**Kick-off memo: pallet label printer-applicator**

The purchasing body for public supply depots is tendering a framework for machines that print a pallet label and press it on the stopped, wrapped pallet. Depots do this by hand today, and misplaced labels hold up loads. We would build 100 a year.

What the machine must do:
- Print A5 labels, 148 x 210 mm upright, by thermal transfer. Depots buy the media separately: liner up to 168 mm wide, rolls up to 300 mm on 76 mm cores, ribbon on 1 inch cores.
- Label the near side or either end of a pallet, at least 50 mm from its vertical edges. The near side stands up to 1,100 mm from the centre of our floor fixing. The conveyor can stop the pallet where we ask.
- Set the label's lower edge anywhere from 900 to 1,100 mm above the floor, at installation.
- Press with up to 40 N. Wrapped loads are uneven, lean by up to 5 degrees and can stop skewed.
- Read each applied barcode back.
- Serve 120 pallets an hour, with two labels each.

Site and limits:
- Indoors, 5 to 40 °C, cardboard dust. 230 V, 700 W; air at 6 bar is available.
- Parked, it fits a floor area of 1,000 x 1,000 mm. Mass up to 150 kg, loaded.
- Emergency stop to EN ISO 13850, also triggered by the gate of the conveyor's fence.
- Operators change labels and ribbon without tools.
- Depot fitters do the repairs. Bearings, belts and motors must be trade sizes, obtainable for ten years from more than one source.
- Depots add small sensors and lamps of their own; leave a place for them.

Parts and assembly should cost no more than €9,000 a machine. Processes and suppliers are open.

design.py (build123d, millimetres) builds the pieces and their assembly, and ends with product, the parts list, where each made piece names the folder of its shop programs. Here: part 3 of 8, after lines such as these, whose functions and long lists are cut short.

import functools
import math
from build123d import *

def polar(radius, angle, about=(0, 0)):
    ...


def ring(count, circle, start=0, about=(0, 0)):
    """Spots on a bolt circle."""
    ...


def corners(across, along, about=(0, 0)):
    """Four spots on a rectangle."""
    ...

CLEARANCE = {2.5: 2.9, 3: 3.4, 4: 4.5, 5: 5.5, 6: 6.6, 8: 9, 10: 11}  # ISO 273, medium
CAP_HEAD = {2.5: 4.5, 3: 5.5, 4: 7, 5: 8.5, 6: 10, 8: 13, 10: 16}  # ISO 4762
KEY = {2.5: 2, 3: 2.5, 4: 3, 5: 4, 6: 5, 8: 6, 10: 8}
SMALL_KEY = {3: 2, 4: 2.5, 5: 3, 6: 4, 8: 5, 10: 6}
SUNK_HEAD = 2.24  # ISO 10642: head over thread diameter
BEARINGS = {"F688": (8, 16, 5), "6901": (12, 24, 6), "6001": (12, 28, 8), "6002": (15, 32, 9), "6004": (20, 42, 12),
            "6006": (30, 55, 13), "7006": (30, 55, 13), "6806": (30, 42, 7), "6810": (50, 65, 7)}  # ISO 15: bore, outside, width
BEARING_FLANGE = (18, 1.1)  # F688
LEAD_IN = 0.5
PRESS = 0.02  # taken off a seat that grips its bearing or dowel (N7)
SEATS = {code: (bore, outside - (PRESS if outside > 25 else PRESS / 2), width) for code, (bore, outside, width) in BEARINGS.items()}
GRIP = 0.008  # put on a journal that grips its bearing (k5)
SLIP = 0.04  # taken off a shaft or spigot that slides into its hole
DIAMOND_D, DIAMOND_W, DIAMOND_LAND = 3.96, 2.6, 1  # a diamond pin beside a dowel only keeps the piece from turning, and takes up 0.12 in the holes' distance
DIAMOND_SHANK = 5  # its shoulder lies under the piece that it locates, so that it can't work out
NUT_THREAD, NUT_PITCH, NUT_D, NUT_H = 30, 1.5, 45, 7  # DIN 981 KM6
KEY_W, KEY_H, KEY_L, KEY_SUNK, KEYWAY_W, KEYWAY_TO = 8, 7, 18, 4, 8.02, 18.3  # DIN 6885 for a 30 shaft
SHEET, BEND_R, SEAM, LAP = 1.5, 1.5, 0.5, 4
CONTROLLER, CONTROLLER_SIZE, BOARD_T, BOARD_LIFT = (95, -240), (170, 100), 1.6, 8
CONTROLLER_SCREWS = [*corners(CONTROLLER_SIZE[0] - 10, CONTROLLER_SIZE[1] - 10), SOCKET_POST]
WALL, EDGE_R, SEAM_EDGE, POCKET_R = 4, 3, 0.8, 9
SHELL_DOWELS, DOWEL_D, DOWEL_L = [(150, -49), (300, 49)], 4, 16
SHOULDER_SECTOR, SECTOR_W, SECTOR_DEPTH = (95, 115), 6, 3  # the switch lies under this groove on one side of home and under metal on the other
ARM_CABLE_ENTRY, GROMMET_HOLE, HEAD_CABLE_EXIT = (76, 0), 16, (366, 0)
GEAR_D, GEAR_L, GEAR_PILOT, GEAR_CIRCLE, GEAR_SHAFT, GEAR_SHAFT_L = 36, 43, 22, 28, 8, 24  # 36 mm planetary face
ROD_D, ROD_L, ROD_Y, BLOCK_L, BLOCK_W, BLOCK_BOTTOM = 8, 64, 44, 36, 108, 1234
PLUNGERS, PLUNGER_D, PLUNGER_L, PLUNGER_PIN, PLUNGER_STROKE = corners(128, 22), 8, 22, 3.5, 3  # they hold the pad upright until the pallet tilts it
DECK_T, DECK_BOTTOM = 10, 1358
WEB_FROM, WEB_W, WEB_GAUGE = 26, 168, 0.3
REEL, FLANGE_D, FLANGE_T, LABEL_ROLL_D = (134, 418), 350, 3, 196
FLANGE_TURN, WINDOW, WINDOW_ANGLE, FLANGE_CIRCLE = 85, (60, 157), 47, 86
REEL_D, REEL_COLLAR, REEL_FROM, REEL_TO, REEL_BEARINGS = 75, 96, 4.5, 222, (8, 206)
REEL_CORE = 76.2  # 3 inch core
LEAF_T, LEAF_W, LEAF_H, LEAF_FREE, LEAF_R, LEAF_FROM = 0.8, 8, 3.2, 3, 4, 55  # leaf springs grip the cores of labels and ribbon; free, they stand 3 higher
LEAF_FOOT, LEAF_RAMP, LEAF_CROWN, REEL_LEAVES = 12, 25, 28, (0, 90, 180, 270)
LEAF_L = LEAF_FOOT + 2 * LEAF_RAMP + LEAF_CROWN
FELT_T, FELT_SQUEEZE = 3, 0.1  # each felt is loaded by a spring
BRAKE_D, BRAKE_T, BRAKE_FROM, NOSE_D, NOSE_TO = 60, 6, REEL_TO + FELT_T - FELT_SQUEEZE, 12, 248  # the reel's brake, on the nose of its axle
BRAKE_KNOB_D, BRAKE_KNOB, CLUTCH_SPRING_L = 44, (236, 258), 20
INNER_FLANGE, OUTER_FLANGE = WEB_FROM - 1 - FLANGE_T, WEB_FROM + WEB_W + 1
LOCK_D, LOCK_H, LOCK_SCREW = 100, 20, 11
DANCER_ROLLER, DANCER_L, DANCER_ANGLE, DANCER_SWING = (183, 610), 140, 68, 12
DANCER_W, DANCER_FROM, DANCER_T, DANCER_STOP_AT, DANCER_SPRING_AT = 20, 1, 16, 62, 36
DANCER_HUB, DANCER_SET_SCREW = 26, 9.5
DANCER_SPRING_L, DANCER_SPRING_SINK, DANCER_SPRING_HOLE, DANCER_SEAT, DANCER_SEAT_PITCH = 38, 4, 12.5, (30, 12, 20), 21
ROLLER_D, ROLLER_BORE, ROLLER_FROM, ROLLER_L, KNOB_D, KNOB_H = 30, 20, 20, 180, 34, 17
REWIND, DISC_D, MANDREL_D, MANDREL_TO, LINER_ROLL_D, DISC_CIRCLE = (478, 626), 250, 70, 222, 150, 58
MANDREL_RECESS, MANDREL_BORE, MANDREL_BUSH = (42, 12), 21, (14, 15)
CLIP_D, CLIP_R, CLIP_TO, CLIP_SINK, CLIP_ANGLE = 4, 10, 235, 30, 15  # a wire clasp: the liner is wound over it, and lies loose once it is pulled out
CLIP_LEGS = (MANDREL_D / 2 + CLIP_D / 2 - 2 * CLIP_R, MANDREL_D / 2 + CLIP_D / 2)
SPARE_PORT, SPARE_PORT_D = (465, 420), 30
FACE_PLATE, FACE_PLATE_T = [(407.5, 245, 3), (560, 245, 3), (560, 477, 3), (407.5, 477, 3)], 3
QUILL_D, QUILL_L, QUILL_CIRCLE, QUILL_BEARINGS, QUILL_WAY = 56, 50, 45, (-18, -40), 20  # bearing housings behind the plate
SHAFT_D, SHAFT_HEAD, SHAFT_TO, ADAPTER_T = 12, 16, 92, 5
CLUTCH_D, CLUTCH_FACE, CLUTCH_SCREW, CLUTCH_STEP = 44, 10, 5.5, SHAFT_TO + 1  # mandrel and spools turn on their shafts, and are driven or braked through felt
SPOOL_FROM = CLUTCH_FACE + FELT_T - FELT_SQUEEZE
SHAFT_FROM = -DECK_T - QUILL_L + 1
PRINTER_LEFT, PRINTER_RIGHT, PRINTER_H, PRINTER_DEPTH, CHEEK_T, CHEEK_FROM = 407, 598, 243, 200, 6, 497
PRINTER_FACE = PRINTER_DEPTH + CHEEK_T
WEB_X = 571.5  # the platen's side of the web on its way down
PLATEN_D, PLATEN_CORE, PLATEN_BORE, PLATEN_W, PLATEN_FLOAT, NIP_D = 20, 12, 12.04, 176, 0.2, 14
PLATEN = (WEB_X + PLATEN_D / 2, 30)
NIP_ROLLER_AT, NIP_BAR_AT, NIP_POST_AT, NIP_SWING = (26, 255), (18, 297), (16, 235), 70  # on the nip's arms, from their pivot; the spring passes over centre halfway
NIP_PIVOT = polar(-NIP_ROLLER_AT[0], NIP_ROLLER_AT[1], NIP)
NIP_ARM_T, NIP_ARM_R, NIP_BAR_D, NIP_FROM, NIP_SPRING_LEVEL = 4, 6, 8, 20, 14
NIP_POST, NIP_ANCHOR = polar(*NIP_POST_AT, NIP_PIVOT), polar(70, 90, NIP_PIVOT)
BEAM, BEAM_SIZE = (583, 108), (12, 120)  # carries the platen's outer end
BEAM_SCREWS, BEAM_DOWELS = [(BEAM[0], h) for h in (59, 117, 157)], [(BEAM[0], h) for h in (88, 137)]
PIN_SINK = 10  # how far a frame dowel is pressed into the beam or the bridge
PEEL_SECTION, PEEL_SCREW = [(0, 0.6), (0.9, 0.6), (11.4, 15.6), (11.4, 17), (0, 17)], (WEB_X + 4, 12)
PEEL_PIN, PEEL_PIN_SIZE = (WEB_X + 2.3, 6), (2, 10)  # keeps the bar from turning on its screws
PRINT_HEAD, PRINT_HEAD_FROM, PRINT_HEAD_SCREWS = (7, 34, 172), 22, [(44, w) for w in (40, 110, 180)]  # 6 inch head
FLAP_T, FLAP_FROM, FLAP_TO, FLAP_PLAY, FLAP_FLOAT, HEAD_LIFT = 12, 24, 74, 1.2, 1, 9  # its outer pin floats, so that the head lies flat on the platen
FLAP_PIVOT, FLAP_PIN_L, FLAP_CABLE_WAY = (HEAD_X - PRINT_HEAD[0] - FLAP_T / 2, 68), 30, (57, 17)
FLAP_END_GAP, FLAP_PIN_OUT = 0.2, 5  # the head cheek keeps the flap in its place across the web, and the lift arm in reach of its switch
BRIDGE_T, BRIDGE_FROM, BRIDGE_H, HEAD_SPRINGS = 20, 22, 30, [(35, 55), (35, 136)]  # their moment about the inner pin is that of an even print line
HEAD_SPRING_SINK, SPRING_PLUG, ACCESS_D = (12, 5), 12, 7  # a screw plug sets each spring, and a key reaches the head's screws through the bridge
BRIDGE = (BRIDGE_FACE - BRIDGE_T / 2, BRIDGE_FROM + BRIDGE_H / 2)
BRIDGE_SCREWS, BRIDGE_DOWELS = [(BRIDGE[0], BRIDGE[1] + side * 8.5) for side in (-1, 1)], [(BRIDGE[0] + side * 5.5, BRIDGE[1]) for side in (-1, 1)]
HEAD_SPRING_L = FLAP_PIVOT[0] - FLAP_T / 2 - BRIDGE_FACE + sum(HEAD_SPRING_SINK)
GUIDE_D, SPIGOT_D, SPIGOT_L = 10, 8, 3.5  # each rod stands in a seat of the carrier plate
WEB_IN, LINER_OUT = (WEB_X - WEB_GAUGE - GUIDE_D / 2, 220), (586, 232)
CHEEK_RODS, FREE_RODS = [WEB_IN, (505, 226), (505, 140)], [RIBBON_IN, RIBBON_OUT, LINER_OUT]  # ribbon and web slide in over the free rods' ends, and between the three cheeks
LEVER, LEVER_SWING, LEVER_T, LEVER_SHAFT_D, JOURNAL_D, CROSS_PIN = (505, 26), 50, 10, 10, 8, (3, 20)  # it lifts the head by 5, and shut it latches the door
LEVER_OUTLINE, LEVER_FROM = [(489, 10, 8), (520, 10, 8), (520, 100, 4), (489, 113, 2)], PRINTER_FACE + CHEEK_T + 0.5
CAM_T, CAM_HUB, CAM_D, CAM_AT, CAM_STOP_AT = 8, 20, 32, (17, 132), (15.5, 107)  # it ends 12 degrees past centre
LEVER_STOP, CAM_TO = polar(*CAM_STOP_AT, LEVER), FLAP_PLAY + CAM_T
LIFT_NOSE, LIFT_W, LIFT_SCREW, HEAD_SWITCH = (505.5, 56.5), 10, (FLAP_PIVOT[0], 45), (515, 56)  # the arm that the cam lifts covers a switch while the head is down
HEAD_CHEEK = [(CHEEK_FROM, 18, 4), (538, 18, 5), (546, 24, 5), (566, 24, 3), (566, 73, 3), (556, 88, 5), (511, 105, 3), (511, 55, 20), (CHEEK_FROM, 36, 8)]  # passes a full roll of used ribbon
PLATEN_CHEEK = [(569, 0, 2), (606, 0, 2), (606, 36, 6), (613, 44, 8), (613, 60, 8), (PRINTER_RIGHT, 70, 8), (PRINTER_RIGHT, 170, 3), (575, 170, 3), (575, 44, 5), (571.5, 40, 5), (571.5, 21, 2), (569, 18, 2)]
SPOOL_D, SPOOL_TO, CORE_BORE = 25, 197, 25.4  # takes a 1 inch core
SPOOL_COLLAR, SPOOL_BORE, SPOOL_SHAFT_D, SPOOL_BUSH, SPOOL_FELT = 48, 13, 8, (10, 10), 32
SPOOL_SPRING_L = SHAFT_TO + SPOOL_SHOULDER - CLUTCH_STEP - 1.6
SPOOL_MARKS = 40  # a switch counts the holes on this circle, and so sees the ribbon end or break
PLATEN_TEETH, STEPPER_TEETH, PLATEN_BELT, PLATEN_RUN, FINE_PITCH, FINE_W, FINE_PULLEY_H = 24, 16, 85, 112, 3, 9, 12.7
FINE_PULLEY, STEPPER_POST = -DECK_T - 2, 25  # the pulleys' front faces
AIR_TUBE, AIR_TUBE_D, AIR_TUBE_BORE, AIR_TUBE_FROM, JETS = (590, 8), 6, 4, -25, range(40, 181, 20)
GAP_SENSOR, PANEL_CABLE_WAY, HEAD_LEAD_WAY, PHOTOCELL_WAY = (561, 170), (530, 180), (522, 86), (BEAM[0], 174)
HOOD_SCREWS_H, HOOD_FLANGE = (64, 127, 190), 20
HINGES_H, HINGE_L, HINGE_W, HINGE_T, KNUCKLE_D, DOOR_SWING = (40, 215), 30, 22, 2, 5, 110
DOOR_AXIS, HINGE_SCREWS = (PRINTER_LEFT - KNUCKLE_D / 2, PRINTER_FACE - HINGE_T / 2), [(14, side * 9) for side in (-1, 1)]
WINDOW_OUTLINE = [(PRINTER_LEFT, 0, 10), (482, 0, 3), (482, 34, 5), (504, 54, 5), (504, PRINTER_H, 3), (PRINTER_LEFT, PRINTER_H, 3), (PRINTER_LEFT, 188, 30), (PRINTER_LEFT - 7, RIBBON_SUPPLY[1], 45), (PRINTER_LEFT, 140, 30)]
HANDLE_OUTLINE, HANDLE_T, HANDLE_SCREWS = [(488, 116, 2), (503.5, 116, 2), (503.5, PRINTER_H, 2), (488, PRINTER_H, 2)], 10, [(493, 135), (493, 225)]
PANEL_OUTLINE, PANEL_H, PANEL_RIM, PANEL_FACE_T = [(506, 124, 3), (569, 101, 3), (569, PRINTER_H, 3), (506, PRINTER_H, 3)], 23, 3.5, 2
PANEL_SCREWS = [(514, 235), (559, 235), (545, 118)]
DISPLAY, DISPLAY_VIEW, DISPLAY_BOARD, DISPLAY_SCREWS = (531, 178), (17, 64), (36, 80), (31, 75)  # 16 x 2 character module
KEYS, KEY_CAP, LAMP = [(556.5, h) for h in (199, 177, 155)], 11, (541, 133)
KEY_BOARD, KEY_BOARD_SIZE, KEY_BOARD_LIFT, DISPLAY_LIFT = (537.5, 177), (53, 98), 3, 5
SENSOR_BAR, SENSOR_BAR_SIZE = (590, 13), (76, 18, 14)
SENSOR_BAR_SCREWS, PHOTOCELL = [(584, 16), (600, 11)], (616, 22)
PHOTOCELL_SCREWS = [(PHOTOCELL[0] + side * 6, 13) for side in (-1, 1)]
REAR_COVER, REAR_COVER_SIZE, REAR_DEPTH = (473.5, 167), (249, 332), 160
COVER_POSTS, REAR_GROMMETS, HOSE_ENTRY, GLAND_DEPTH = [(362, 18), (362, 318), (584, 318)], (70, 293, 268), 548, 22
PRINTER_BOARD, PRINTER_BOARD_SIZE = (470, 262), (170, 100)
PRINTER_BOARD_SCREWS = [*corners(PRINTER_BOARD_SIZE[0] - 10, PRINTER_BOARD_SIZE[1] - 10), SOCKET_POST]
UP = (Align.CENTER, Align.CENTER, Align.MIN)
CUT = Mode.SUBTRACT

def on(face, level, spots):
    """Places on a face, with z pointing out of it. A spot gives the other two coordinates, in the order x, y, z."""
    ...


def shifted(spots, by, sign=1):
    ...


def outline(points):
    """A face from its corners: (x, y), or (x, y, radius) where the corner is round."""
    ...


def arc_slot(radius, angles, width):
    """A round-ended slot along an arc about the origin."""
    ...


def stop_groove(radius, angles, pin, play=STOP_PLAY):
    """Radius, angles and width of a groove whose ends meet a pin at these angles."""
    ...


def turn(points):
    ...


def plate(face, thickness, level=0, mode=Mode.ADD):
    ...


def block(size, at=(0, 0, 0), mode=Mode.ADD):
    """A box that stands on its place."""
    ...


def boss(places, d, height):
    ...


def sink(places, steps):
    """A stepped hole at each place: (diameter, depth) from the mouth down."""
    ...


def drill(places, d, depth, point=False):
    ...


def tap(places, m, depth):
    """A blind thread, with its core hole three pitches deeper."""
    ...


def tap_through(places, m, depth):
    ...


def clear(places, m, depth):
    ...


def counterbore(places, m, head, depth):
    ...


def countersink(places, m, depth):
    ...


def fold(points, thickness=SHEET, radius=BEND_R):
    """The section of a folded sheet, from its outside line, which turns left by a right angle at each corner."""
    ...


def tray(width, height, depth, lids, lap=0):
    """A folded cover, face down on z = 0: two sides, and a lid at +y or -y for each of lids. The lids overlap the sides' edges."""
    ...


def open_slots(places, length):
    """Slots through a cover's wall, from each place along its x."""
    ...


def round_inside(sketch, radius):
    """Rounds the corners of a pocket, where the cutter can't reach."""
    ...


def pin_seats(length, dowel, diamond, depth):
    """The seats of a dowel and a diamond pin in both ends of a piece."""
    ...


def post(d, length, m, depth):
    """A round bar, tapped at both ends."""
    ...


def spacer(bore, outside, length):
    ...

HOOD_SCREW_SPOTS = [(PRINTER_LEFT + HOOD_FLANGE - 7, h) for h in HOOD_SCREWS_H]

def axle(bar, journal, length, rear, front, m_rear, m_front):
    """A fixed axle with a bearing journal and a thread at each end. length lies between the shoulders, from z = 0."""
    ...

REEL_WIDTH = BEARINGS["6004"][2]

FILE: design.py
REEL_CLIP, BRAKE_PIN = (19, 1.2), BRAKE_FROM + BRAKE_T / 2  # DIN 471 for a 20 shaft


def make_reel_axle():
    bore, near, groove = BEARINGS["6004"][0], REEL_BEARINGS[0] + REEL_WIDTH, REEL_BEARINGS[1] + REEL_WIDTH
    with BuildPart() as shaft:
        turn([(0, 0.5), (bore + GRIP, 0.5, LEAD_IN), (bore + GRIP, near), (25, near), (25, REEL_BEARINGS[1]), (bore, REEL_BEARINGS[1]), (bore, groove), (REEL_CLIP[0], groove),
              (REEL_CLIP[0], groove + 1.3), (bore, groove + 1.3), (bore, REEL_TO, LEAD_IN), (NOSE_D, REEL_TO), (NOSE_D, NOSE_TO, LEAD_IN), (0, NOSE_TO)])
        tap(on("-Z", 0.5, [(0, 0)]), 10, 26)
        tap(on("+Z", NOSE_TO, [(0, 0)]), 6, 12)
        drill(on("+X", NOSE_D / 2, [(0, BRAKE_PIN)]), CROSS_PIN[0] - PRESS, NOSE_D)
    return shaft.part


def leaf_floor(core):
    """The radius at which a leaf spring lies, with the edges of its crown in the core."""
    return math.sqrt(core ** 2 - LEAF_W ** 2) / 2 - LEAF_H


def leaf_places(core, angles):
    return [Rot(0, 0, angle) * Plane(origin=(leaf_floor(core), 0, LEAF_FROM), x_dir=(0, 0, 1), z_dir=(1, 0, 0)).location for angle in angles]


def leaf_slots(places):
    with BuildSketch() as slot:
        with Locations((LEAF_L / 2, 0)):
            SlotCenterToCenter(LEAF_L + 2, LEAF_W + 0.4)
    with Locations(*places):
        add(Solid.extrude(slot.face(), (0, 0, 2 * LEAF_H)), mode=CUT)


LEAF_ANGLE, LEAF_SCREW = math.atan((LEAF_H - LEAF_T) / LEAF_RAMP), Pos(LEAF_FOOT / 2, 0)


def make_core_spring():
    rise, lean, up, down = LEAF_H - LEAF_T, LEAF_T * math.tan(LEAF_ANGLE / 2), LEAF_FOOT + LEAF_RAMP, LEAF_L - LEAF_RAMP
    under = [(0, 0), (LEAF_FOOT, 0, LEAF_R + LEAF_T), (up, rise, LEAF_R), (down, rise, LEAF_R), (LEAF_L, 0)]
    over = [polar(LEAF_T, 90 - math.degrees(LEAF_ANGLE), (LEAF_L, 0)), (down + lean, LEAF_H, LEAF_R + LEAF_T), (up - lean, LEAF_H, LEAF_R + LEAF_T), (LEAF_FOOT - lean, LEAF_T, LEAF_R), (0, LEAF_T)]
    with BuildPart() as leaf:
        extrude(Plane.XZ * outline(under + over), LEAF_W / 2, dir=(0, 1, 0), both=True)
        clear([LEAF_SCREW * Pos(0, 0, LEAF_T)], 3, LEAF_T)
    return leaf.part


def make_reel_spacer():
    return spacer(20.1, 26.5, REEL_BEARINGS[0])


def make_reel_drum():
    outside, collar = BEARINGS["6004"][1] - 0.09, INNER_FLANGE  # acetal needs a tighter seat than metal
    with BuildPart() as drum:
        turn([(outside, REEL_FROM, LEAD_IN), (REEL_COLLAR, REEL_FROM, LEAD_IN), (REEL_COLLAR, collar), (REEL_D, collar), (REEL_D, REEL_TO, 3), (outside, REEL_TO, LEAD_IN),
              (outside, REEL_BEARINGS[1]), (35, REEL_BEARINGS[1]), (35, REEL_BEARINGS[0] + REEL_WIDTH), (outside, REEL_BEARINGS[0] + REEL_WIDTH)])
        tap(on("+Z", collar, ring(3, FLANGE_CIRCLE)), 3, 11)
        leaf_slots(leaf_places(REEL_CORE, REEL_LEAVES))
        tap([place * LEAF_SCREW for place in leaf_places(REEL_CORE, REEL_LEAVES)], 3, 8.5)
    return drum.part


def make_reel_flange():
    with BuildSketch() as window:
        add(outline([(0, 0), polar(FLANGE_D, -WINDOW_ANGLE / 2), polar(FLANGE_D, WINDOW_ANGLE / 2)]))
        Circle(WINDOW[1], mode=Mode.INTERSECT)
        Circle(WINDOW[0], mode=CUT)
        fillet(window.vertices(), 9)
    with BuildPart() as flange:
        with BuildSketch():
            Circle(FLANGE_D / 2)
            Circle(REEL_D / 2 + 0.25, mode=CUT)
            with PolarLocations(0, 3):
                add(window.sketch, mode=CUT)
            with PolarLocations(0, 3, 60):
                add(outline([(107, 0, 8), (WINDOW[1], -30, 7), (WINDOW[1], 30, 7)]), mode=CUT)
            with PolarLocations(WINDOW[0] - 3, 3, 60):
                SlotOverall(24, 18, mode=CUT)
        extrude(amount=FLANGE_T)
        countersink(on("+Z", FLANGE_T, ring(3, FLANGE_CIRCLE)), 3, FLANGE_T)
    return flange.part


def make_hub_lock():
    with BuildPart() as lock:
        turn([(REEL_D + 0.2, 0, LEAD_IN), (LOCK_D, 0), (LOCK_D, LOCK_H, 4), (REEL_D + 0.2, LOCK_H, 1)])
        tap(on("-Z", 0, ring(3, FLANGE_CIRCLE)), 3, 11)
        tap_through(on("-X", -LOCK_D / 2, [(0, LOCK_SCREW)]), 5, 14)
    return lock.part


def make_reel_brake():  # 0.7 N m
    return spacer(44, BRAKE_D, FELT_T)


def make_brake_disc():  # it slides on the axle's nose, and a cross pin keeps it from turning
    with BuildPart() as disc:
        with BuildSketch():
            Circle(BRAKE_D / 2)
            Circle(NOSE_D / 2 + 0.15, mode=CUT)
            SlotCenterToCenter(CROSS_PIN[1], CROSS_PIN[0] + 0.3, mode=CUT)
        extrude(amount=BRAKE_T)
    return disc.part


def make_brake_knob():
    (low, high), seat_ = BRAKE_KNOB, BRAKE_FROM + BRAKE_T + CLUTCH_SPRING_L
    with BuildPart() as knob:
        turn([(19, low, LEAD_IN), (BRAKE_KNOB_D, low, 1), (BRAKE_KNOB_D, high, 4), (CLEARANCE[6], high), (CLEARANCE[6], seat_), (19, seat_)])
    return knob.part


def make_ribbon_brake():  # 0.09 N m, for 2 to 5 N of ribbon
    return spacer(SHAFT_HEAD, SPOOL_FELT, FELT_T)


def make_rewind_felt():
    return spacer(SHAFT_HEAD, CLUTCH_D, FELT_T)


def make_dancer_arm():  # origin: the pivot
    height = ROLLER_FROM - DANCER_FROM
    with BuildPart() as arm:
        with BuildSketch() as plan:
            Circle(DANCER_HUB / 2)
            with Locations((DANCER_L / 2, 0)):
                SlotCenterToCenter(DANCER_L, DANCER_W)
            round_inside(plan, POCKET_R)
        extrude(amount=DANCER_T)
        boss([Pos()], DANCER_HUB, height)
        boss(on("+Z", 0, [(DANCER_L, 0)]), 15.5, height)
        drill(on("+Z", height, [(DANCER_L, 0)]), 12.1, 4)
        countersink(on("-Z", 0, [(DANCER_L, 0)]), 6, height)
        drill(on("+Z", height, [(0, 0)]), SHAFT_D + 0.02, height)
        tap_through(on("-Y", -DANCER_HUB / 2, [(0, DANCER_SET_SCREW)]), 5, DANCER_HUB / 2)
        drill(on("-Y", -DANCER_W / 2, [(DANCER_SPRING_AT, DANCER_T / 2)]), DANCER_SPRING_HOLE, DANCER_SPRING_SINK)
    return arm.part


def make_dancer_shaft():
    with BuildPart() as shaft:
        turn([(0, QUILL_BEARINGS[1]), (SHAFT_D, QUILL_BEARINGS[1], LEAD_IN), (SHAFT_D, -DECK_T), (SHAFT_HEAD, -DECK_T), (SHAFT_HEAD, DANCER_FROM), (SHAFT_D - PRESS, DANCER_FROM),
              (SHAFT_D - PRESS, ROLLER_FROM, LEAD_IN), (0, ROLLER_FROM)])
        tap(on("-Z", QUILL_BEARINGS[1], [(0, 0)]), 5, 13)
    return shaft.part


def make_spring_seat():
    with BuildPart() as seat_:
        block(DANCER_SEAT)
        drill(on("+Y", DANCER_SEAT[1] / 2, [(0, DANCER_FROM + DANCER_T / 2)]), DANCER_SPRING_HOLE, DANCER_SPRING_SINK)
        tap(on("-Z", 0, [(side * DANCER_SEAT_PITCH / 2, 0) for side in (-1, 1)]), 4, 12)
    return seat_.part


ROLLER_WIDTH = BEARINGS["6901"][2]


def make_roller_axle():
    return axle(15, 12, ROLLER_L - 2 * ROLLER_WIDTH, ROLLER_WIDTH + 3.5, ROLLER_WIDTH - 0.5, 6, 6)


def make_roller_foot():
    with BuildPart() as foot:
        turn([(CLEARANCE[6], 0), (22, 0), (22, ROLLER_FROM - 2, 1), (15.5, ROLLER_FROM - 2), (15.5, ROLLER_FROM), (12.1, ROLLER_FROM), (12.1, ROLLER_FROM - 4), (CLEARANCE[6], ROLLER_FROM - 4)])
    return foot.part


def make_roller():
    outside = SEATS["6901"][1]
    with BuildPart() as roller:
        turn([(outside, 0, LEAD_IN), (ROLLER_D, 0, LEAD_IN), (ROLLER_D, ROLLER_L, LEAD_IN), (outside, ROLLER_L, LEAD_IN),
              (outside, ROLLER_L - ROLLER_WIDTH), (ROLLER_BORE, ROLLER_L - ROLLER_WIDTH), (ROLLER_BORE, ROLLER_WIDTH), (outside, ROLLER_WIDTH)])
    return roller.part


def make_roller_knob():
    with BuildPart() as knob:
        turn([(CLEARANCE[6], 0), (15.5, 0), (15.5, 1), (KNOB_D, 1, 1), (KNOB_D, KNOB_H - 7), (KNOB_D - 5, KNOB_H - 2), (KNOB_D - 14, KNOB_H), (12, KNOB_H), (12, KNOB_H - 5), (CLEARANCE[6], KNOB_H - 5)])
    return knob.part


QUILL_SET_SCREW = SHAFT_FROM + 8


def make_quill():  # its front face is z = 0
    _, outside, width = SEATS["6001"]
    rear = QUILL_BEARINGS[1] + width + DECK_T
    with BuildPart() as quill:
        turn([(outside, 0, LEAD_IN), (outside, -width), (24, -width), (24, rear), (outside, rear), (outside, -QUILL_L, LEAD_IN), (QUILL_D, -QUILL_L, LEAD_IN), (QUILL_D, 0, LEAD_IN)])
        tap(on("+Z", 0, ring(3, QUILL_CIRCLE, 90)) + on("-Z", -QUILL_L, ring(3, QUILL_CIRCLE, 30)), 4, 12)
        drill(on("+Y", QUILL_D / 2, [(0, QUILL_SET_SCREW + DECK_T)]), 7, QUILL_D / 2)  # the key reaches the set screw through here
    return quill.part


def quill_shaft(front, m):
    """A spindle's shaft. front is its outline from the clutch's face on; m is the thread of the screw that holds the clutch's spring."""
    with BuildPart() as shaft:
        turn([(0, SHAFT_FROM), (SHAFT_HEAD, SHAFT_FROM, LEAD_IN), (SHAFT_HEAD, QUILL_BEARINGS[1]), (SHAFT_D + GRIP, QUILL_BEARINGS[1]), (SHAFT_D + GRIP, -DECK_T),
              (SHAFT_D - PRESS, 2 - DECK_T), *front, (0, SHAFT_TO)])
        drill(on("-Z", SHAFT_FROM, [(0, 0)]), GEAR_SHAFT, 20, point=True)
        tap_through(on("+Y", SHAFT_HEAD / 2, [(0, QUILL_SET_SCREW)]), 4, SHAFT_HEAD / 2)
        tap(on("+Z", SHAFT_TO, [(0, 0)]), m, 15)
    return shaft.part


def make_quill_shaft():
    return quill_shaft([(SHAFT_D - PRESS, SHAFT_TO, LEAD_IN)], 8)


def make_takeup_shaft():
    return quill_shaft([(SHAFT_D - PRESS, CLUTCH_FACE, LEAD_IN), (SPOOL_SHAFT_D - PRESS, CLUTCH_FACE), (SPOOL_SHAFT_D - PRESS, SHAFT_TO, LEAD_IN)], 5)


def make_ribbon_axle():
    with BuildPart() as shaft:
        turn([(0, -SPIGOT_L), (SPIGOT_D - SLIP, -SPIGOT_L, LEAD_IN), (SPIGOT_D - SLIP, 0), (SPOOL_FELT, 0, LEAD_IN), (SPOOL_FELT, CLUTCH_FACE), (SPOOL_SHAFT_D - PRESS, CLUTCH_FACE),
              (SPOOL_SHAFT_D - PRESS, SHAFT_TO, LEAD_IN), (0, SHAFT_TO)])
        tap(on("-Z", -SPIGOT_L, [(0, 0)]) + on("+Z", SHAFT_TO, [(0, 0)]), 5, 15)
    return shaft.part


def make_quill_collar():  # the clutch's driving face
    with BuildPart() as collar:
        turn([(SHAFT_D + 0.02, -DECK_T), (SHAFT_HEAD, -DECK_T), (SHAFT_HEAD, 1), (CLUTCH_D, 1, LEAD_IN), (CLUTCH_D, CLUTCH_FACE), (SHAFT_D + 0.02, CLUTCH_FACE, LEAD_IN)])
        sink(on("+Y", CLUTCH_D / 2, [(0, CLUTCH_SCREW)]), [(5.5, 0), (5.5, 4), (5, 4), (5, CLUTCH_D / 2)])
    return collar.part


def make_motor_adapter():
    with BuildPart() as adapter:
        turn([(GEAR_PILOT + 0.05, 0, LEAD_IN), (QUILL_D, 0, LEAD_IN), (QUILL_D, ADAPTER_T, LEAD_IN), (12, ADAPTER_T), (12, 3), (GEAR_PILOT + 0.05, 3)])
        countersink(on("+Z", ADAPTER_T, ring(4, GEAR_CIRCLE, 45)), 3, ADAPTER_T)
        clear(on("+Z", ADAPTER_T, ring(3, QUILL_CIRCLE, 30)), 4, ADAPTER_T)
    return adapter.part


def clutch_step(wide, washer, narrow):
    """The drill's cone between a spool's two bores. The spring's washer lies in it."""
    return [(d, CLUTCH_STEP + 0.3 * (d - washer)) for d in (wide, narrow)]


def make_mandrel():
    back, floor = INNER_FLANGE + FLANGE_T, MANDREL_TO - MANDREL_RECESS[1]
    with BuildPart() as mandrel:
        turn([(MANDREL_BUSH[0], SPOOL_FROM, LEAD_IN), (CLUTCH_D, SPOOL_FROM, LEAD_IN), (CLUTCH_D, back), (MANDREL_D, back), (MANDREL_D, MANDREL_TO, 3), (MANDREL_RECESS[0], MANDREL_TO, 2),
              (MANDREL_RECESS[0], floor), (MANDREL_BORE, floor), *clutch_step(MANDREL_BORE, 20, MANDREL_BUSH[0])])
        tap(on("-Z", back, ring(3, DISC_CIRCLE, 60)), 4, 11)
        drill(on("+Z", floor, [(CLIP_LEGS[0], 0)]), CLIP_D + 0.2, CLIP_SINK + 1, point=True)
    return mandrel.part


CLIP_ENDS = (MANDREL_TO - MANDREL_RECESS[1] - CLIP_SINK, INNER_FLANGE + FLANGE_T)

def make_liner_clip():  # it springs against the mandrel
    (inner, outer), (short, long) = CLIP_LEGS, CLIP_ENDS
    with BuildPart() as clip:
        with BuildLine(Plane.XZ):
            Line((inner, short), (inner, CLIP_TO))
            ThreePointArc((inner, CLIP_TO), (inner + CLIP_R, CLIP_TO + CLIP_R), (outer, CLIP_TO))
            Line((outer, CLIP_TO), (outer, long))
        with BuildSketch(Plane.XY.offset(short)), Locations((inner, 0)):
            Circle(CLIP_D / 2)
        sweep()
        chamfer([edge for edge in clip.edges().filter_by(GeomType.CIRCLE) if edge.center().Z < short + 1], LEAD_IN)
    return clip.part


def make_rewind_disc():
    with BuildPart() as disc:
        Cylinder(DISC_D / 2, FLANGE_T, align=UP)
        drill(on("+Z", FLANGE_T, [(0, 0)]), CLUTCH_D + 0.4, FLANGE_T)
        clear(on("+Z", FLANGE_T, ring(3, DISC_CIRCLE, 60)), 4, FLANGE_T)
    return disc.part


# ================================================================ printer
SPOOL_LEAF = leaf_places(CORE_BORE, [90])[0]


def make_ribbon_spool():
    with BuildPart() as spool:
        turn([(SPOOL_BUSH[0], SPOOL_FROM, LEAD_IN), (SPOOL_COLLAR, SPOOL_FROM, LEAD_IN), (SPOOL_COLLAR, WEB_FROM - 1), (SPOOL_D, WEB_FROM - 1), (SPOOL_D, SPOOL_TO, 1.5),
              (SPOOL_BORE, SPOOL_TO, LEAD_IN), *clutch_step(SPOOL_BORE, 12, SPOOL_BUSH[0])])
        drill(on("-Z", SPOOL_FROM, ring(6, SPOOL_MARKS)), 5, SECTOR_DEPTH, point=True)
        leaf_slots([SPOOL_LEAF])
        tap_through([SPOOL_LEAF * LEAF_SCREW], 3, leaf_floor(CORE_BORE))
    return spool.part


def make_guide_rod():
    with BuildPart() as bar:
        turn([(0, -SPIGOT_L), (SPIGOT_D - SLIP, -SPIGOT_L, LEAD_IN), (SPIGOT_D - SLIP, 0), (GUIDE_D, 0), (GUIDE_D, PRINTER_DEPTH, 1), (0, PRINTER_DEPTH)])
        tap(on("-Z", -SPIGOT_L, [(0, 0)]) + on("+Z", PRINTER_DEPTH, [(0, 0)]), 5, 15)
    return bar.part


def make_cover_post():
    return post(GUIDE_D, REAR_DEPTH, 5, 13)


def make_platen_shaft():
    end, journal, near, far = FINE_PULLEY - FINE_PULLEY_H - 8, BEARINGS["F688"][0] + GRIP, BEARING_FLANGE[1], PRINTER_DEPTH - BEARING_FLANGE[1] - PLATEN_FLOAT
    with BuildPart() as shaft:
        turn([(0, end), (8 - PRESS / 2, end, LEAD_IN), (8 - PRESS / 2, -6), (journal, -4), (journal, near), (PLATEN_CORE - 2, near), (PLATEN_CORE - 2, near + 1), (PLATEN_CORE, near + 1),
              (PLATEN_CORE, far - 1), (PLATEN_CORE - 2, far - 1), (PLATEN_CORE - 2, far), (journal, far), (journal, PRINTER_FACE - 0.5, LEAD_IN), (0, PRINTER_FACE - 0.5)])
    return shaft.part


def make_platen_sleeve():
    return spacer(PLATEN_BORE, PLATEN_D, PLATEN_W)


NIP_INSIDE = FLAP_PLAY + NIP_ARM_T  # the inner arm's inner face; the outer arm lies as far from the cheek
NIP_BAR_L = PRINTER_DEPTH - 2 * NIP_INSIDE


def make_nip_roller():
    near, far, journal = NIP_INSIDE + 1.2, PRINTER_DEPTH - NIP_INSIDE - 1.2, 6 - SLIP
    with BuildPart() as nip:
        turn([(0, FLAP_PLAY), (journal, FLAP_PLAY, LEAD_IN), (journal, near), (9, near), (9, NIP_FROM), (NIP_D, NIP_FROM, LEAD_IN), (NIP_D, far, LEAD_IN), (journal, far),
              (journal, PRINTER_DEPTH - FLAP_PLAY, LEAD_IN), (0, PRINTER_DEPTH - FLAP_PLAY)])
    return nip.part


def nip_arm(outside, *more):
    """An arm of the nip about its pivot. outside is the face that the bar's screw lies in."""
    roller, bar = polar(*NIP_ROLLER_AT), polar(*NIP_BAR_AT)
    with BuildSketch() as plan:
        add(outline([(0, 0), *more, roller, bar]))
        offset(amount=NIP_ARM_R)
    plate(plan.sketch, NIP_ARM_T)
    drill(on("+Z", NIP_ARM_T, [(0, 0)]), 6 - PRESS, NIP_ARM_T)
    drill(on("+Z", NIP_ARM_T, [roller]), 8, NIP_ARM_T)
    countersink(on(outside, NIP_ARM_T if outside == "+Z" else 0, [bar]), 4, NIP_ARM_T)


def make_inner_nip_arm():
    with BuildPart() as arm:
        nip_arm("-Z", polar(*NIP_POST_AT))
        tap_through(on("+Z", NIP_ARM_T, [polar(*NIP_POST_AT)]), 4, NIP_ARM_T)
    return arm.part


def make_outer_nip_arm():
    with BuildPart() as arm:
        nip_arm("+Z")
    return arm.part


def make_nip_bar():  # ties the arms, and is pulled to open the nip
    return post(NIP_BAR_D, NIP_BAR_L, 4, 10)


def make_peel_bar():
    screw, pin = shifted([PEEL_SCREW], (WEB_X, 0), -1), shifted([PEEL_PIN], (WEB_X, 0), -1)
    with BuildPart() as bar:
        plate(outline(PEEL_SECTION), PRINTER_DEPTH)
        tap(on("-Z", 0, screw) + on("+Z", PRINTER_DEPTH, screw), 4, 12)
        drill(on("-Z", 0, pin) + on("+Z", PRINTER_DEPTH, pin), PEEL_PIN_SIZE[0] - PRESS, PEEL_PIN_SIZE[1] / 2 + 1, point=True)
    return bar.part


def make_head_flap():  # carries the print head; origin: its pivot
    low, high, far = FLAP_FROM - FLAP_PIVOT[1], FLAP_TO - FLAP_PIVOT[1], PRINTER_DEPTH - FLAP_END_GAP
    with BuildPart() as flap:
        block((FLAP_T, high - low, far - CAM_TO), (0, (low + high) / 2, CAM_TO))
        drill(on("-Z", CAM_TO, [(0, 0)]) + on("+Z", far, [(0, 0)]), 6 - PRESS, FLAP_PIN_L - FLAP_PIN_OUT + 1, point=True)
        tap(on("-Z", CAM_TO, shifted([LIFT_SCREW], FLAP_PIVOT, -1)), 4, 13.5)
        drill(on("-X", -FLAP_T / 2, shifted(HEAD_SPRINGS, (FLAP_PIVOT[1], 0), -1)), 11, HEAD_SPRING_SINK[1])
        drill(on("-X", -FLAP_T / 2, shifted([FLAP_CABLE_WAY], (FLAP_PIVOT[1], 0), -1)), 10, FLAP_T)
        counterbore(on("-X", -FLAP_T / 2, shifted(PRINT_HEAD_SCREWS, (FLAP_PIVOT[1], 0), -1)), 3, 4, FLAP_T)
    return flap.part


def make_lift_arm():  # origin: the flap's pivot
    nose, screw = shifted([LIFT_NOSE, LIFT_SCREW], FLAP_PIVOT, -1)
    with BuildPart() as arm:
        with BuildSketch() as plan:
            for (x, y), width in ((nose, LIFT_W), (screw, FLAP_T)):
                with Locations((x / 2, y / 2)):
                    SlotCenterToCenter(math.hypot(x, y), width, rotation=math.degrees(math.atan2(y, x)))
            fillet(plan.vertices().sort_by_distance((-FLAP_T / 2, -FLAP_T / 2))[0], 3)
        extrude(amount=CAM_T)
        drill(on("+Z", CAM_T, [(0, 0)]), 6.02, CAM_T)
        countersink(on("-Z", 0, [screw]), 4, CAM_T)
    return arm.part


def make_lever_cam():  # origin: its shaft
    radius, angle = CAM_STOP_AT
    with BuildPart() as cam:
        with BuildSketch() as plan:
            Circle(CAM_HUB / 2)
            with Locations(polar(*CAM_AT)):
                Circle(CAM_D / 2)
            round_inside(plan, 2)
            add(arc_slot(*stop_groove(radius, (angle, angle + LEVER_SWING), CAP_HEAD[4])), mode=CUT)
        extrude(amount=CAM_T)
        drill(on("+Z", CAM_T, [(0, 0)]), JOURNAL_D, CAM_T)
        drill(on("+X", CAM_HUB / 2, [(0, CAM_T / 2)]), CROSS_PIN[0], CROSS_PIN[1] + 0.5, point=True)
    return cam.part


LEVER_PINS = [(0, FLAP_PLAY + CAM_T / 2), (0, LEVER_FROM + LEVER_T / 2)]


def make_lever_shaft():
    journal, far, end = JOURNAL_D - SLIP, PRINTER_DEPTH - FLAP_PLAY, LEVER_FROM + LEVER_T
    with BuildPart() as shaft:
        turn([(0, -5), (journal, -5, LEAD_IN), (journal, CAM_TO), (LEVER_SHAFT_D, CAM_TO), (LEVER_SHAFT_D, far), (journal, far), (journal, end, LEAD_IN), (0, end)])
        drill(on("+X", JOURNAL_D / 2, LEVER_PINS), CROSS_PIN[0] - PRESS, JOURNAL_D)
    return shaft.part


def make_head_lever():  # origin: its shaft
    with BuildPart() as lever:
        plate(outline(LEVER_OUTLINE).moved(Pos(-LEVER[0], -LEVER[1])), LEVER_T)
        fillet(lever.edges().group_by(Axis.Z)[-1], 1.5)
        sink(on("+Z", LEVER_T, [(0, 0)]), [(18, 0), (18, 1), (JOURNAL_D + 0.2, 1), (JOURNAL_D + 0.2, LEVER_T)])
        drill(on("+X", 20, [(0, LEVER_T / 2)]), CROSS_PIN[0] + 0.1, 40)
    return lever.part


def frame_ends(screws, dowel, diamond):
    """The threads and pin seats in both ends of a beam that stands on the carrier plate."""
    tap(on("-Z", 0, screws) + on("+Z", PRINTER_DEPTH, screws), 5, 11.5)
    pin_seats(PRINTER_DEPTH, dowel, diamond, PIN_SINK)


def make_bridge():  # origin: the middle of its inner end
    with BuildPart() as bridge:
        block((BRIDGE_T, BRIDGE_H, PRINTER_DEPTH))
        tap_through(on("-X", -BRIDGE_T / 2, shifted(HEAD_SPRINGS, (BRIDGE[1], 0), -1)), SPRING_PLUG, BRIDGE_T)
        drill(on("-X", -BRIDGE_T / 2, shifted(PRINT_HEAD_SCREWS, (BRIDGE[1], 0), -1)), ACCESS_D, BRIDGE_T)
        diamond, dowel = shifted(BRIDGE_DOWELS, BRIDGE, -1)
        frame_ends(shifted(BRIDGE_SCREWS, BRIDGE, -1), dowel, diamond)
    return bridge.part


def make_platen_beam():  # origin: the middle of its inner end
    with BuildPart() as beam:
        block((*BEAM_SIZE, PRINTER_DEPTH))
        dowel, diamond = shifted(BEAM_DOWELS, BEAM, -1)
        frame_ends(shifted(BEAM_SCREWS, BEAM, -1), dowel, diamond)
    return beam.part


def make_air_tube():  # a glued dowel shuts its far end
    with BuildPart() as tube:
        turn([(AIR_TUBE_BORE, AIR_TUBE_FROM), (AIR_TUBE_D, AIR_TUBE_FROM), (AIR_TUBE_D, PRINTER_FACE), (AIR_TUBE_BORE, PRINTER_FACE)])
        drill(on("+Z", PRINTER_FACE, [(0, 0)]), DOWEL_D + 0.1, DOWEL_L)
        drill(on("+X", AIR_TUBE_D / 2, [(0, w) for w in JETS]), 1, AIR_TUBE_D / 2)
    return tube.part


DISPLAY_SPOTS = corners(*DISPLAY_SCREWS, DISPLAY)


def make_cheek():  # carries the panel
    front, (_, low, *_), (right, lowest, *_) = functools.partial(on, "+Z", CHEEK_T), *PANEL_OUTLINE[:2]
    with BuildPart() as cheek:
        with BuildSketch() as plan:
            add(outline([(CHEEK_FROM, low + 3, 3), (right, lowest, 3), (right, PRINTER_H, 3), (CHEEK_FROM, PRINTER_H, 3)]))
            with Locations(WEB_IN):
                Circle(GUIDE_D / 2 + 2)
            round_inside(plan, 3)
        extrude(amount=CHEEK_T)
        countersink(front(CHEEK_RODS), 5, CHEEK_T)
        drill(front([PANEL_CABLE_WAY]), GROMMET_HOLE, CHEEK_T)
        tap_through(front(PANEL_SCREWS), 3, CHEEK_T)
        tap_through(front(DISPLAY_SPOTS), 2.5, CHEEK_T)
    return cheek.part


def make_head_cheek():
    front = functools.partial(on, "+Z", CHEEK_T)
    with BuildPart() as cheek:
        with BuildSketch():
            add(outline(HEAD_CHEEK))
            with Locations(FLAP_PIVOT):
                SlotCenterToCenter(FLAP_FLOAT, 6.2, mode=CUT)
        extrude(amount=CHEEK_T)
        countersink(front(BRIDGE_SCREWS), 5, CHEEK_T)
        drill(front(BRIDGE_DOWELS), DOWEL_D + 0.02, CHEEK_T)
        drill(front([LEVER]), JOURNAL_D + 2, CHEEK_T)
    return cheek.part


def make_platen_cheek():
    front = functools.partial(on, "+Z", CHEEK_T)
    with BuildPart() as cheek:
        plate(outline(PLATEN_CHEEK), CHEEK_T)
        countersink(front(BEAM_SCREWS), 5, CHEEK_T)
        countersink(front([PEEL_SCREW]), 4, CHEEK_T)
        drill(front(BEAM_DOWELS), DOWEL_D + 0.02, CHEEK_T)
        drill(front([PEEL_PIN]), PEEL_PIN_SIZE[0] + 0.02, CHEEK_T)
        drill(front([PLATEN]), BEARINGS["F688"][1], CHEEK_T)
        drill(front([NIP_PIVOT]), 8, CHEEK_T)
        drill(front([AIR_TUBE]), AIR_TUBE_D + 0.1, CHEEK_T)
        tap_through(front(SENSOR_BAR_SCREWS), 3, CHEEK_T)
    return cheek.part


HOOD_HINGE_SCREWS = [(h + across, DOOR_AXIS[1] - out) for h in HINGES_H for out, across in HINGE_SCREWS]  # height and depth
WINDOW_SCREWS = [(DOOR_AXIS[0] + out, h + across) for h in HINGES_H for out, across in HINGE_SCREWS]


def make_printer_hood():
    corner, right = BEND_R + SHEET + 1, CHEEK_FROM - SEAM
    with BuildPart() as hood:
        plate(fold([(right, PRINTER_H), (PRINTER_LEFT, PRINTER_H), (PRINTER_LEFT, 0), (right, 0)]), PRINTER_FACE - HINGE_T - SEAM - corner, corner)
        extrude(Plane.XZ.offset(-HOOD_SCREWS_H[0] + 20) * fold([(PRINTER_LEFT, 2 * corner), (PRINTER_LEFT, 0), (PRINTER_LEFT + HOOD_FLANGE, 0)]), HOOD_SCREWS_H[-1] - HOOD_SCREWS_H[0] + 40, dir=(0, 1, 0))
        clear(on("+Z", SHEET, HOOD_SCREW_SPOTS), 4, SHEET)
        clear(on("-X", PRINTER_LEFT, HOOD_HINGE_SCREWS), 3, SHEET)
    return hood.part


def make_window():
    with BuildPart() as window:
        plate(outline(WINDOW_OUTLINE), CHEEK_T)
        clear(on("+Z", CHEEK_T, WINDOW_SCREWS + HANDLE_SCREWS), 3, CHEEK_T)
    return window.part


def make_handle():
    with BuildPart() as handle:
        plate(outline(HANDLE_OUTLINE), HANDLE_T)
        fillet(handle.edges().group_by(Axis.Z)[-1], 1.5)
        drill(on("-Z", 0, HANDLE_SCREWS), 2.3, HANDLE_T - 2)
    return handle.part


def panel_plan(inset):
    with BuildSketch() as plan:
        add(outline([point[:2] for point in PANEL_OUTLINE]))
        if inset:
            offset(amount=-inset, kind=Kind.INTERSECTION)
        fillet(plan.vertices(), 3 if inset < 1 else 1.5)
    return plan.sketch


PANEL_LEDGE = PANEL_H - PANEL_FACE_T - 1


def make_panel_frame():
    with BuildPart() as frame:
        plate(panel_plan(0), PANEL_H)
        plate(panel_plan(PANEL_RIM), PANEL_H, 0, CUT)
        boss(on("+Z", 0, PANEL_SCREWS), 11, PANEL_LEDGE)
        clear(on("+Z", PANEL_LEDGE, PANEL_SCREWS), 3, PANEL_LEDGE)
    return frame.part


def make_panel_face():
    with BuildPart() as face:
        with BuildSketch():
            add(panel_plan(PANEL_RIM + 0.4))
            with Locations(DISPLAY):
                RectangleRounded(*DISPLAY_VIEW, 1, mode=CUT)
            with Locations(*KEYS):
                RectangleRounded(KEY_CAP + 0.6, KEY_CAP + 0.6, 1.5, mode=CUT)
        extrude(amount=PANEL_FACE_T)
        clear(on("+Z", PANEL_FACE_T, PANEL_SCREWS), 3, PANEL_FACE_T)
        drill(on("+Z", PANEL_FACE_T, [LAMP]), 3.2, PANEL_FACE_T)
    return face.part


def make_sensor_bar():
    length, width, height = SENSOR_BAR_SIZE
    with BuildPart() as bar:
        block(SENSOR_BAR_SIZE)
        counterbore(on("+Z", height, shifted(SENSOR_BAR_SCREWS, SENSOR_BAR, -1)), 3, height - 7, height)
        tap_through(on("+Z", height, shifted(PHOTOCELL_SCREWS, SENSOR_BAR, -1)), 3, height)
    return bar.part


REAR_PLACE = Pos(*REAR_COVER, -DECK_T - REAR_DEPTH - SHEET)
REAR_GROMMET_SPOTS = [(h - REAR_COVER[1], REAR_DEPTH + SHEET - GLAND_DEPTH) for h in REAR_GROMMETS]
REAR_GROMMET_PLACES = [Plane(place.position, (0, 0, 1), Plane(place).z_dir).location  # x points to the cover's rim
                       for place in on("-X", -REAR_COVER_SIZE[0] / 2, REAR_GROMMET_SPOTS) + on("+Y", REAR_COVER_SIZE[1] / 2, [(HOSE_ENTRY - REAR_COVER[0], REAR_GROMMET_SPOTS[0][1])])]


def make_rear_cover():
    with BuildPart() as cover:
        tray(*REAR_COVER_SIZE, REAR_DEPTH + SHEET - SEAM, [-1, 1])
        clear(on("-Z", 0, shifted(COVER_POSTS, REAR_COVER, -1)), 5, SHEET)
        drill(REAR_GROMMET_PLACES, GROMMET_HOLE, SHEET)
        open_slots(REAR_GROMMET_PLACES, GLAND_DEPTH)
        with BuildSketch():
            with GridLocations(14, 160, 10, 2):
                SlotOverall(70, 4, rotation=90)
        extrude(amount=SHEET, mode=CUT)
    return cover.part


# ================================================================ boards
def board(size, screws, m):
    with BuildPart() as laminate:
        block((*size, BOARD_T))
        drill(on("+Z", BOARD_T, screws), m + 0.2, BOARD_T)
    return laminate.part


def make_controller_board():
    return board(CONTROLLER_SIZE, CONTROLLER_SCREWS, 3)


def make_printer_board():
    return board(PRINTER_BOARD_SIZE, PRINTER_BOARD_SCREWS, 3)


def make_key_board():
    return board(KEY_BOARD_SIZE, shifted(DISPLAY_SPOTS, KEY_BOARD, -1), 2.5)


# ================================================================ springs (wire, outside, active coils, free length, fitted length)
PAD_SPRING = (0.9, 11, 8, 42, ROD_L - BLOCK_L)
HEAD_SPRING = (1.2, 9.5, 10, 34, HEAD_SPRING_L)
NIP_HOOK = 2.7  # from an M4 post's axis to the middle of the wire that is hooked round it
NIP_SPRING = (1.4, 10, 30, 63, math.dist(NIP_POST, NIP_ANCHOR) + 2 * NIP_HOOK)  # it pulls; lengths from hook to hook
DANCER_COIL = (1.8, 12, 12, 42, DANCER_SPRING_L)
CLUTCH_SPRING = (2, 18, 5, 34, CLUTCH_SPRING_L)
SPOOL_SPRING = (1.1, 10, 7, 26.5, SPOOL_SPRING_L)


def coil(wire, outside, coils, free, fitted):
    return spacer(outside - 2 * wire, outside, fitted)


def make_pad_spring():
    return coil(*PAD_SPRING)


def make_head_spring():
    return coil(*HEAD_SPRING)


def make_nip_spring():
    return coil(*NIP_SPRING)


def make_clutch_spring():
    return coil(*CLUTCH_SPRING)


def make_spool_spring():
    return coil(*SPOOL_SPRING)


def make_dancer_spring():
    return coil(*DANCER_COIL)


# ================================================================ standard parts
def hex_socket(across, level, depth):
    plate(Face(Wire.make_polygon([(*polar(across / math.sqrt(3), 60 * k), 0) for k in range(6)])), depth, level - depth, CUT)


def hexagon(across, height, level=0):
    plate(Face(Wire.make_polygon([(*polar(across / math.sqrt(3), 60 * k), 0) for k in range(6)])), height, level)


@functools.cache
def cap_screw(m, length):  # ISO 4762
    with BuildPart() as screw:
        turn([(0, -length), (m, -length, 0.12 * m), (m, 0), (CAP_HEAD[m], 0), (CAP_HEAD[m], m, 0.1 * m), (0, m)])
        hex_socket(KEY[m], m, 0.55 * m)
    return screw.part


@functools.cache
def sunk_screw(m, length):  # ISO 10642
    with BuildPart() as screw:
        turn([(0, -length), (m, -length, 0.12 * m), (m, (1 - SUNK_HEAD) * m / 2), (SUNK_HEAD * m, 0), (0, 0)])
        hex_socket(SMALL_KEY[m], 0, 0.44 * m)
    return screw.part


@functools.cache
def button_screw(m, length):  # ISO 7380
    wide, high = (1.9 if m < 6 else 1.75) * m, 0.55 * m
    with BuildPart() as screw:
        turn([(0, -length), (m, -length, 0.12 * m), (m, 0), (wide, 0), (wide, 0.15 * high), (0.8 * wide, 0.65 * high), (0.45 * wide, high), (0, high)])
        hex_socket(SMALL_KEY[m], high, 0.6 * high)
    return screw.part


@functools.cache
def set_screw(m, length):  # ISO 4026
    with BuildPart() as screw:
        turn([(0, -length), (m, -length, 0.12 * m), (m, 0), (0, 0)])
        hex_socket(m / 2, 0, 0.48 * m)
    return screw.part


def make_tapping_screw():  # ISO 7049, 2.9 x 13
    with BuildPart() as screw:
        turn([(0, -13), (2.9, -13, 1), (2.9, 0), (5.6, 0), (5.6, 2.2, 0.8), (0, 2.2)])
    return screw.part


def shoulder_screw(d, length, m, thread):  # ISO 7379; the origin is under the head
    with BuildPart() as screw:
        turn([(0, -length - thread), (m, -length - thread, 0.5), (m, -length), (d - SLIP, -length), (d - SLIP, 0), (1.5 * d + 1, 0), (1.5 * d + 1, d / 2 + 1.5, 0.5), (0, d / 2 + 1.5)])
        hex_socket(d / 2, d / 2 + 1.5, 0.35 * d)
    return screw.part


def make_pad_rod():  # a hardened h6 shaft with a stud at one end and a thread in the other; origin: its rear end
    with BuildPart() as shaft:
        turn([(0, -ROD_L - 11), (6, -ROD_L - 11, 0.5), (6, -ROD_L), (ROD_D - 0.005, -ROD_L), (ROD_D - 0.005, 0, LEAD_IN), (0, 0)])
        drill(on("+Z", 0, [(0, 0)]), 4, 10)
    return shaft.part


def make_thumb_screw():  # DIN 653, M5 x 16
    with BuildPart() as screw:
        turn([(0, -16), (5, -16, 0.5), (5, 0), (20, 0, 0.5), (20, 4, 0.5), (0, 4)])
    return screw.part


def make_plunger_body():  # its nose end is z = 0
    with BuildPart() as body:
        turn([(0, -PLUNGER_L), (PLUNGER_D, -PLUNGER_L, 0.8), (PLUNGER_D, 0, 0.8), (PLUNGER_PIN + 0.1, 0), (PLUNGER_PIN + 0.1, -1.2), (4.8, -1.2), (4.8, -16.6), (0, -16.6)])
        hex_socket(2.5, 2.5 - PLUNGER_L, 2.5)
    return body.part


def make_plunger_pin():
    with BuildPart() as pin:
        turn([(0, -2.8), (4.6, -2.8), (4.6, -1.2), (PLUNGER_PIN, -1.2), (PLUNGER_PIN, PLUNGER_STROKE), (0, PLUNGER_STROKE)])
        fillet(pin.edges().filter_by(GeomType.CIRCLE).sort_by(Axis.Z)[-1], 1.5)
    return pin.part


def rod(d, length, level=0):
    with BuildPart() as bar:
        turn([(0, level), (d, level, min(0.1 * d, 0.6)), (d, level + length, min(0.1 * d, 0.6)), (0, level + length)])
    return bar.part


def diamond_pin(shank, length):  # its head's two lands lie on x
    land, reach = DIAMOND_LAND / 2, math.sqrt(DIAMOND_D ** 2 - DIAMOND_LAND ** 2) / 2
    with BuildPart() as pin:
        turn([(0, 0), (DIAMOND_SHANK, 0, 0.4), (DIAMOND_SHANK, shank), (DIAMOND_D, shank), (DIAMOND_D, length, 0.4), (0, length)])
        for side in (-1, 1):
            relief = [(-DOWEL_D, land), (-reach, land), (0, DIAMOND_W / 2), (reach, land), (DOWEL_D, land), (DOWEL_D, DOWEL_D), (-DOWEL_D, DOWEL_D)]
            plate(outline([(x, side * y) for x, y in relief]), length - shank, shank, CUT)
    return pin.part


def nut(m, across, height):
    with BuildPart() as blank:
        hexagon(across, height)
        drill(on("+Z", height, [(0, 0)]), m, height)
    return blank.part


def make_locknut():
    with BuildPart() as locknut:
        turn([(NUT_THREAD, 0), (38, 0), (NUT_D, 2), (NUT_D, NUT_H), (NUT_THREAD, NUT_H)])
        with PolarLocations(NUT_D / 2, 4):
            Box(4, 5, 2 * NUT_H, mode=CUT)
    return locknut.part


def make_key():  # its sunk face is x = 0
    with BuildPart() as key:
        with BuildSketch(Plane.YZ):
            SlotOverall(KEY_L, KEY_W, rotation=90)
        extrude(amount=KEY_H)
    return key.part


def circlip(groove, thickness, outside):  # DIN 471
    with BuildPart() as clip:
        turn([(groove, 0), (outside, 0), (outside, thickness), (groove, thickness)])
        with Locations((0, -groove / 2 - 3, 0)):
            block((0.36 * groove, 5, thickness))
            block((0.13 * groove, 10, thickness), mode=CUT)
    return clip.part


@functools.cache
def inner_ring(code):
    bore, outside, width = BEARINGS[code]
    return spacer(bore, bore + 0.32 * (outside - bore), width)


@functools.cache
def outer_ring(code):
    bore, outside, width = BEARINGS[code]
    inside = bore + 0.32 * (outside - bore) + 0.6
    with BuildPart() as race:
        turn([(inside, 0), (outside, 0, 0.3), (outside, width, 0.3), (inside, width)])
        if code[0] == "F":
            turn([(inside, 0), (BEARING_FLANGE[0], 0), BEARING_FLANGE, (inside, BEARING_FLANGE[1])])
    return race.part


def bush(bore, length):  # its flange stands on z = 0
    with BuildPart() as plain:
        turn([(bore + 0.04, 1 - length), (bore + 2, 1 - length, 0.3), (bore + 2, 0), (2 * bore - (bore > 6), 0), (2 * bore - (bore > 6), 1), (bore + 0.04, 1)])
    return plain.part


def make_fixed_leaf():  # origin: the middle of the pin, which lies along z
    wall, third = KNUCKLE_D / 2, HINGE_L / 3
    with BuildPart() as leaf:
        block((HINGE_T, HINGE_W, HINGE_L), (wall - HINGE_T / 2, -HINGE_W / 2, -HINGE_L / 2))
        Cylinder(KNUCKLE_D / 2, HINGE_L)
        Box(KNUCKLE_D + 2, KNUCKLE_D + 2, third + 0.2, mode=CUT)
        Cylinder(1.25, HINGE_L)
        clear(on("+X", wall, [(-out, across) for out, across in HINGE_SCREWS]), 3, HINGE_T)
    return leaf.part


def make_swinging_leaf():
    root, third = KNUCKLE_D / 2 + 1, HINGE_L / 3
    with BuildPart() as leaf:
        block((HINGE_W - root, HINGE_T, HINGE_L), ((HINGE_W + root) / 2, 0, -HINGE_L / 2))
        block((HINGE_W, HINGE_T, third), (HINGE_W / 2, 0, -third / 2))
        Cylinder(KNUCKLE_D / 2, third)
        block((HINGE_T, 6, third), Rot(0, 0, -DOOR_SWING) * Pos(KNUCKLE_D / 2 - 1.5 * HINGE_T, -3, -third / 2))  # the heel that stops it
        Cylinder(1.28, HINGE_L, mode=CUT)
        tap_through(on("+Y", HINGE_T / 2, HINGE_SCREWS), 3, HINGE_T)
    return leaf.part


def plug(hole, depth, head):
    with BuildPart() as cap:
        turn([(0, -depth), (hole + 0.6, -depth, 0.8), (hole + 0.6, 0), (head, 0), (head, 1.5, 1), (0, 1.5)])
    return cap.part


def make_spare_plug():
    d, wall = SPARE_PORT_D, FACE_PLATE_T
    with BuildPart() as cap:
        turn([(0, 0), (d - 6, 0), (d - 6, -wall - 3), (d - 2, -wall - 3), (d + 1, -wall), (d, -wall), (d, 0), (d + 6, 0), (d + 6, 1.5, 1), (0, 1.5)])
    return cap.part


def grommet(wall):
    with BuildPart() as rubber:
        turn([(11, 2.5), (GROMMET_HOLE + 5, 2.5, 1.5), (GROMMET_HOLE + 5, 0), (GROMMET_HOLE, 0), (GROMMET_HOLE, -wall), (GROMMET_HOLE + 2, -wall), (GROMMET_HOLE + 2, -wall - 2, 1), (11, -wall - 2)])
    return rubber.part
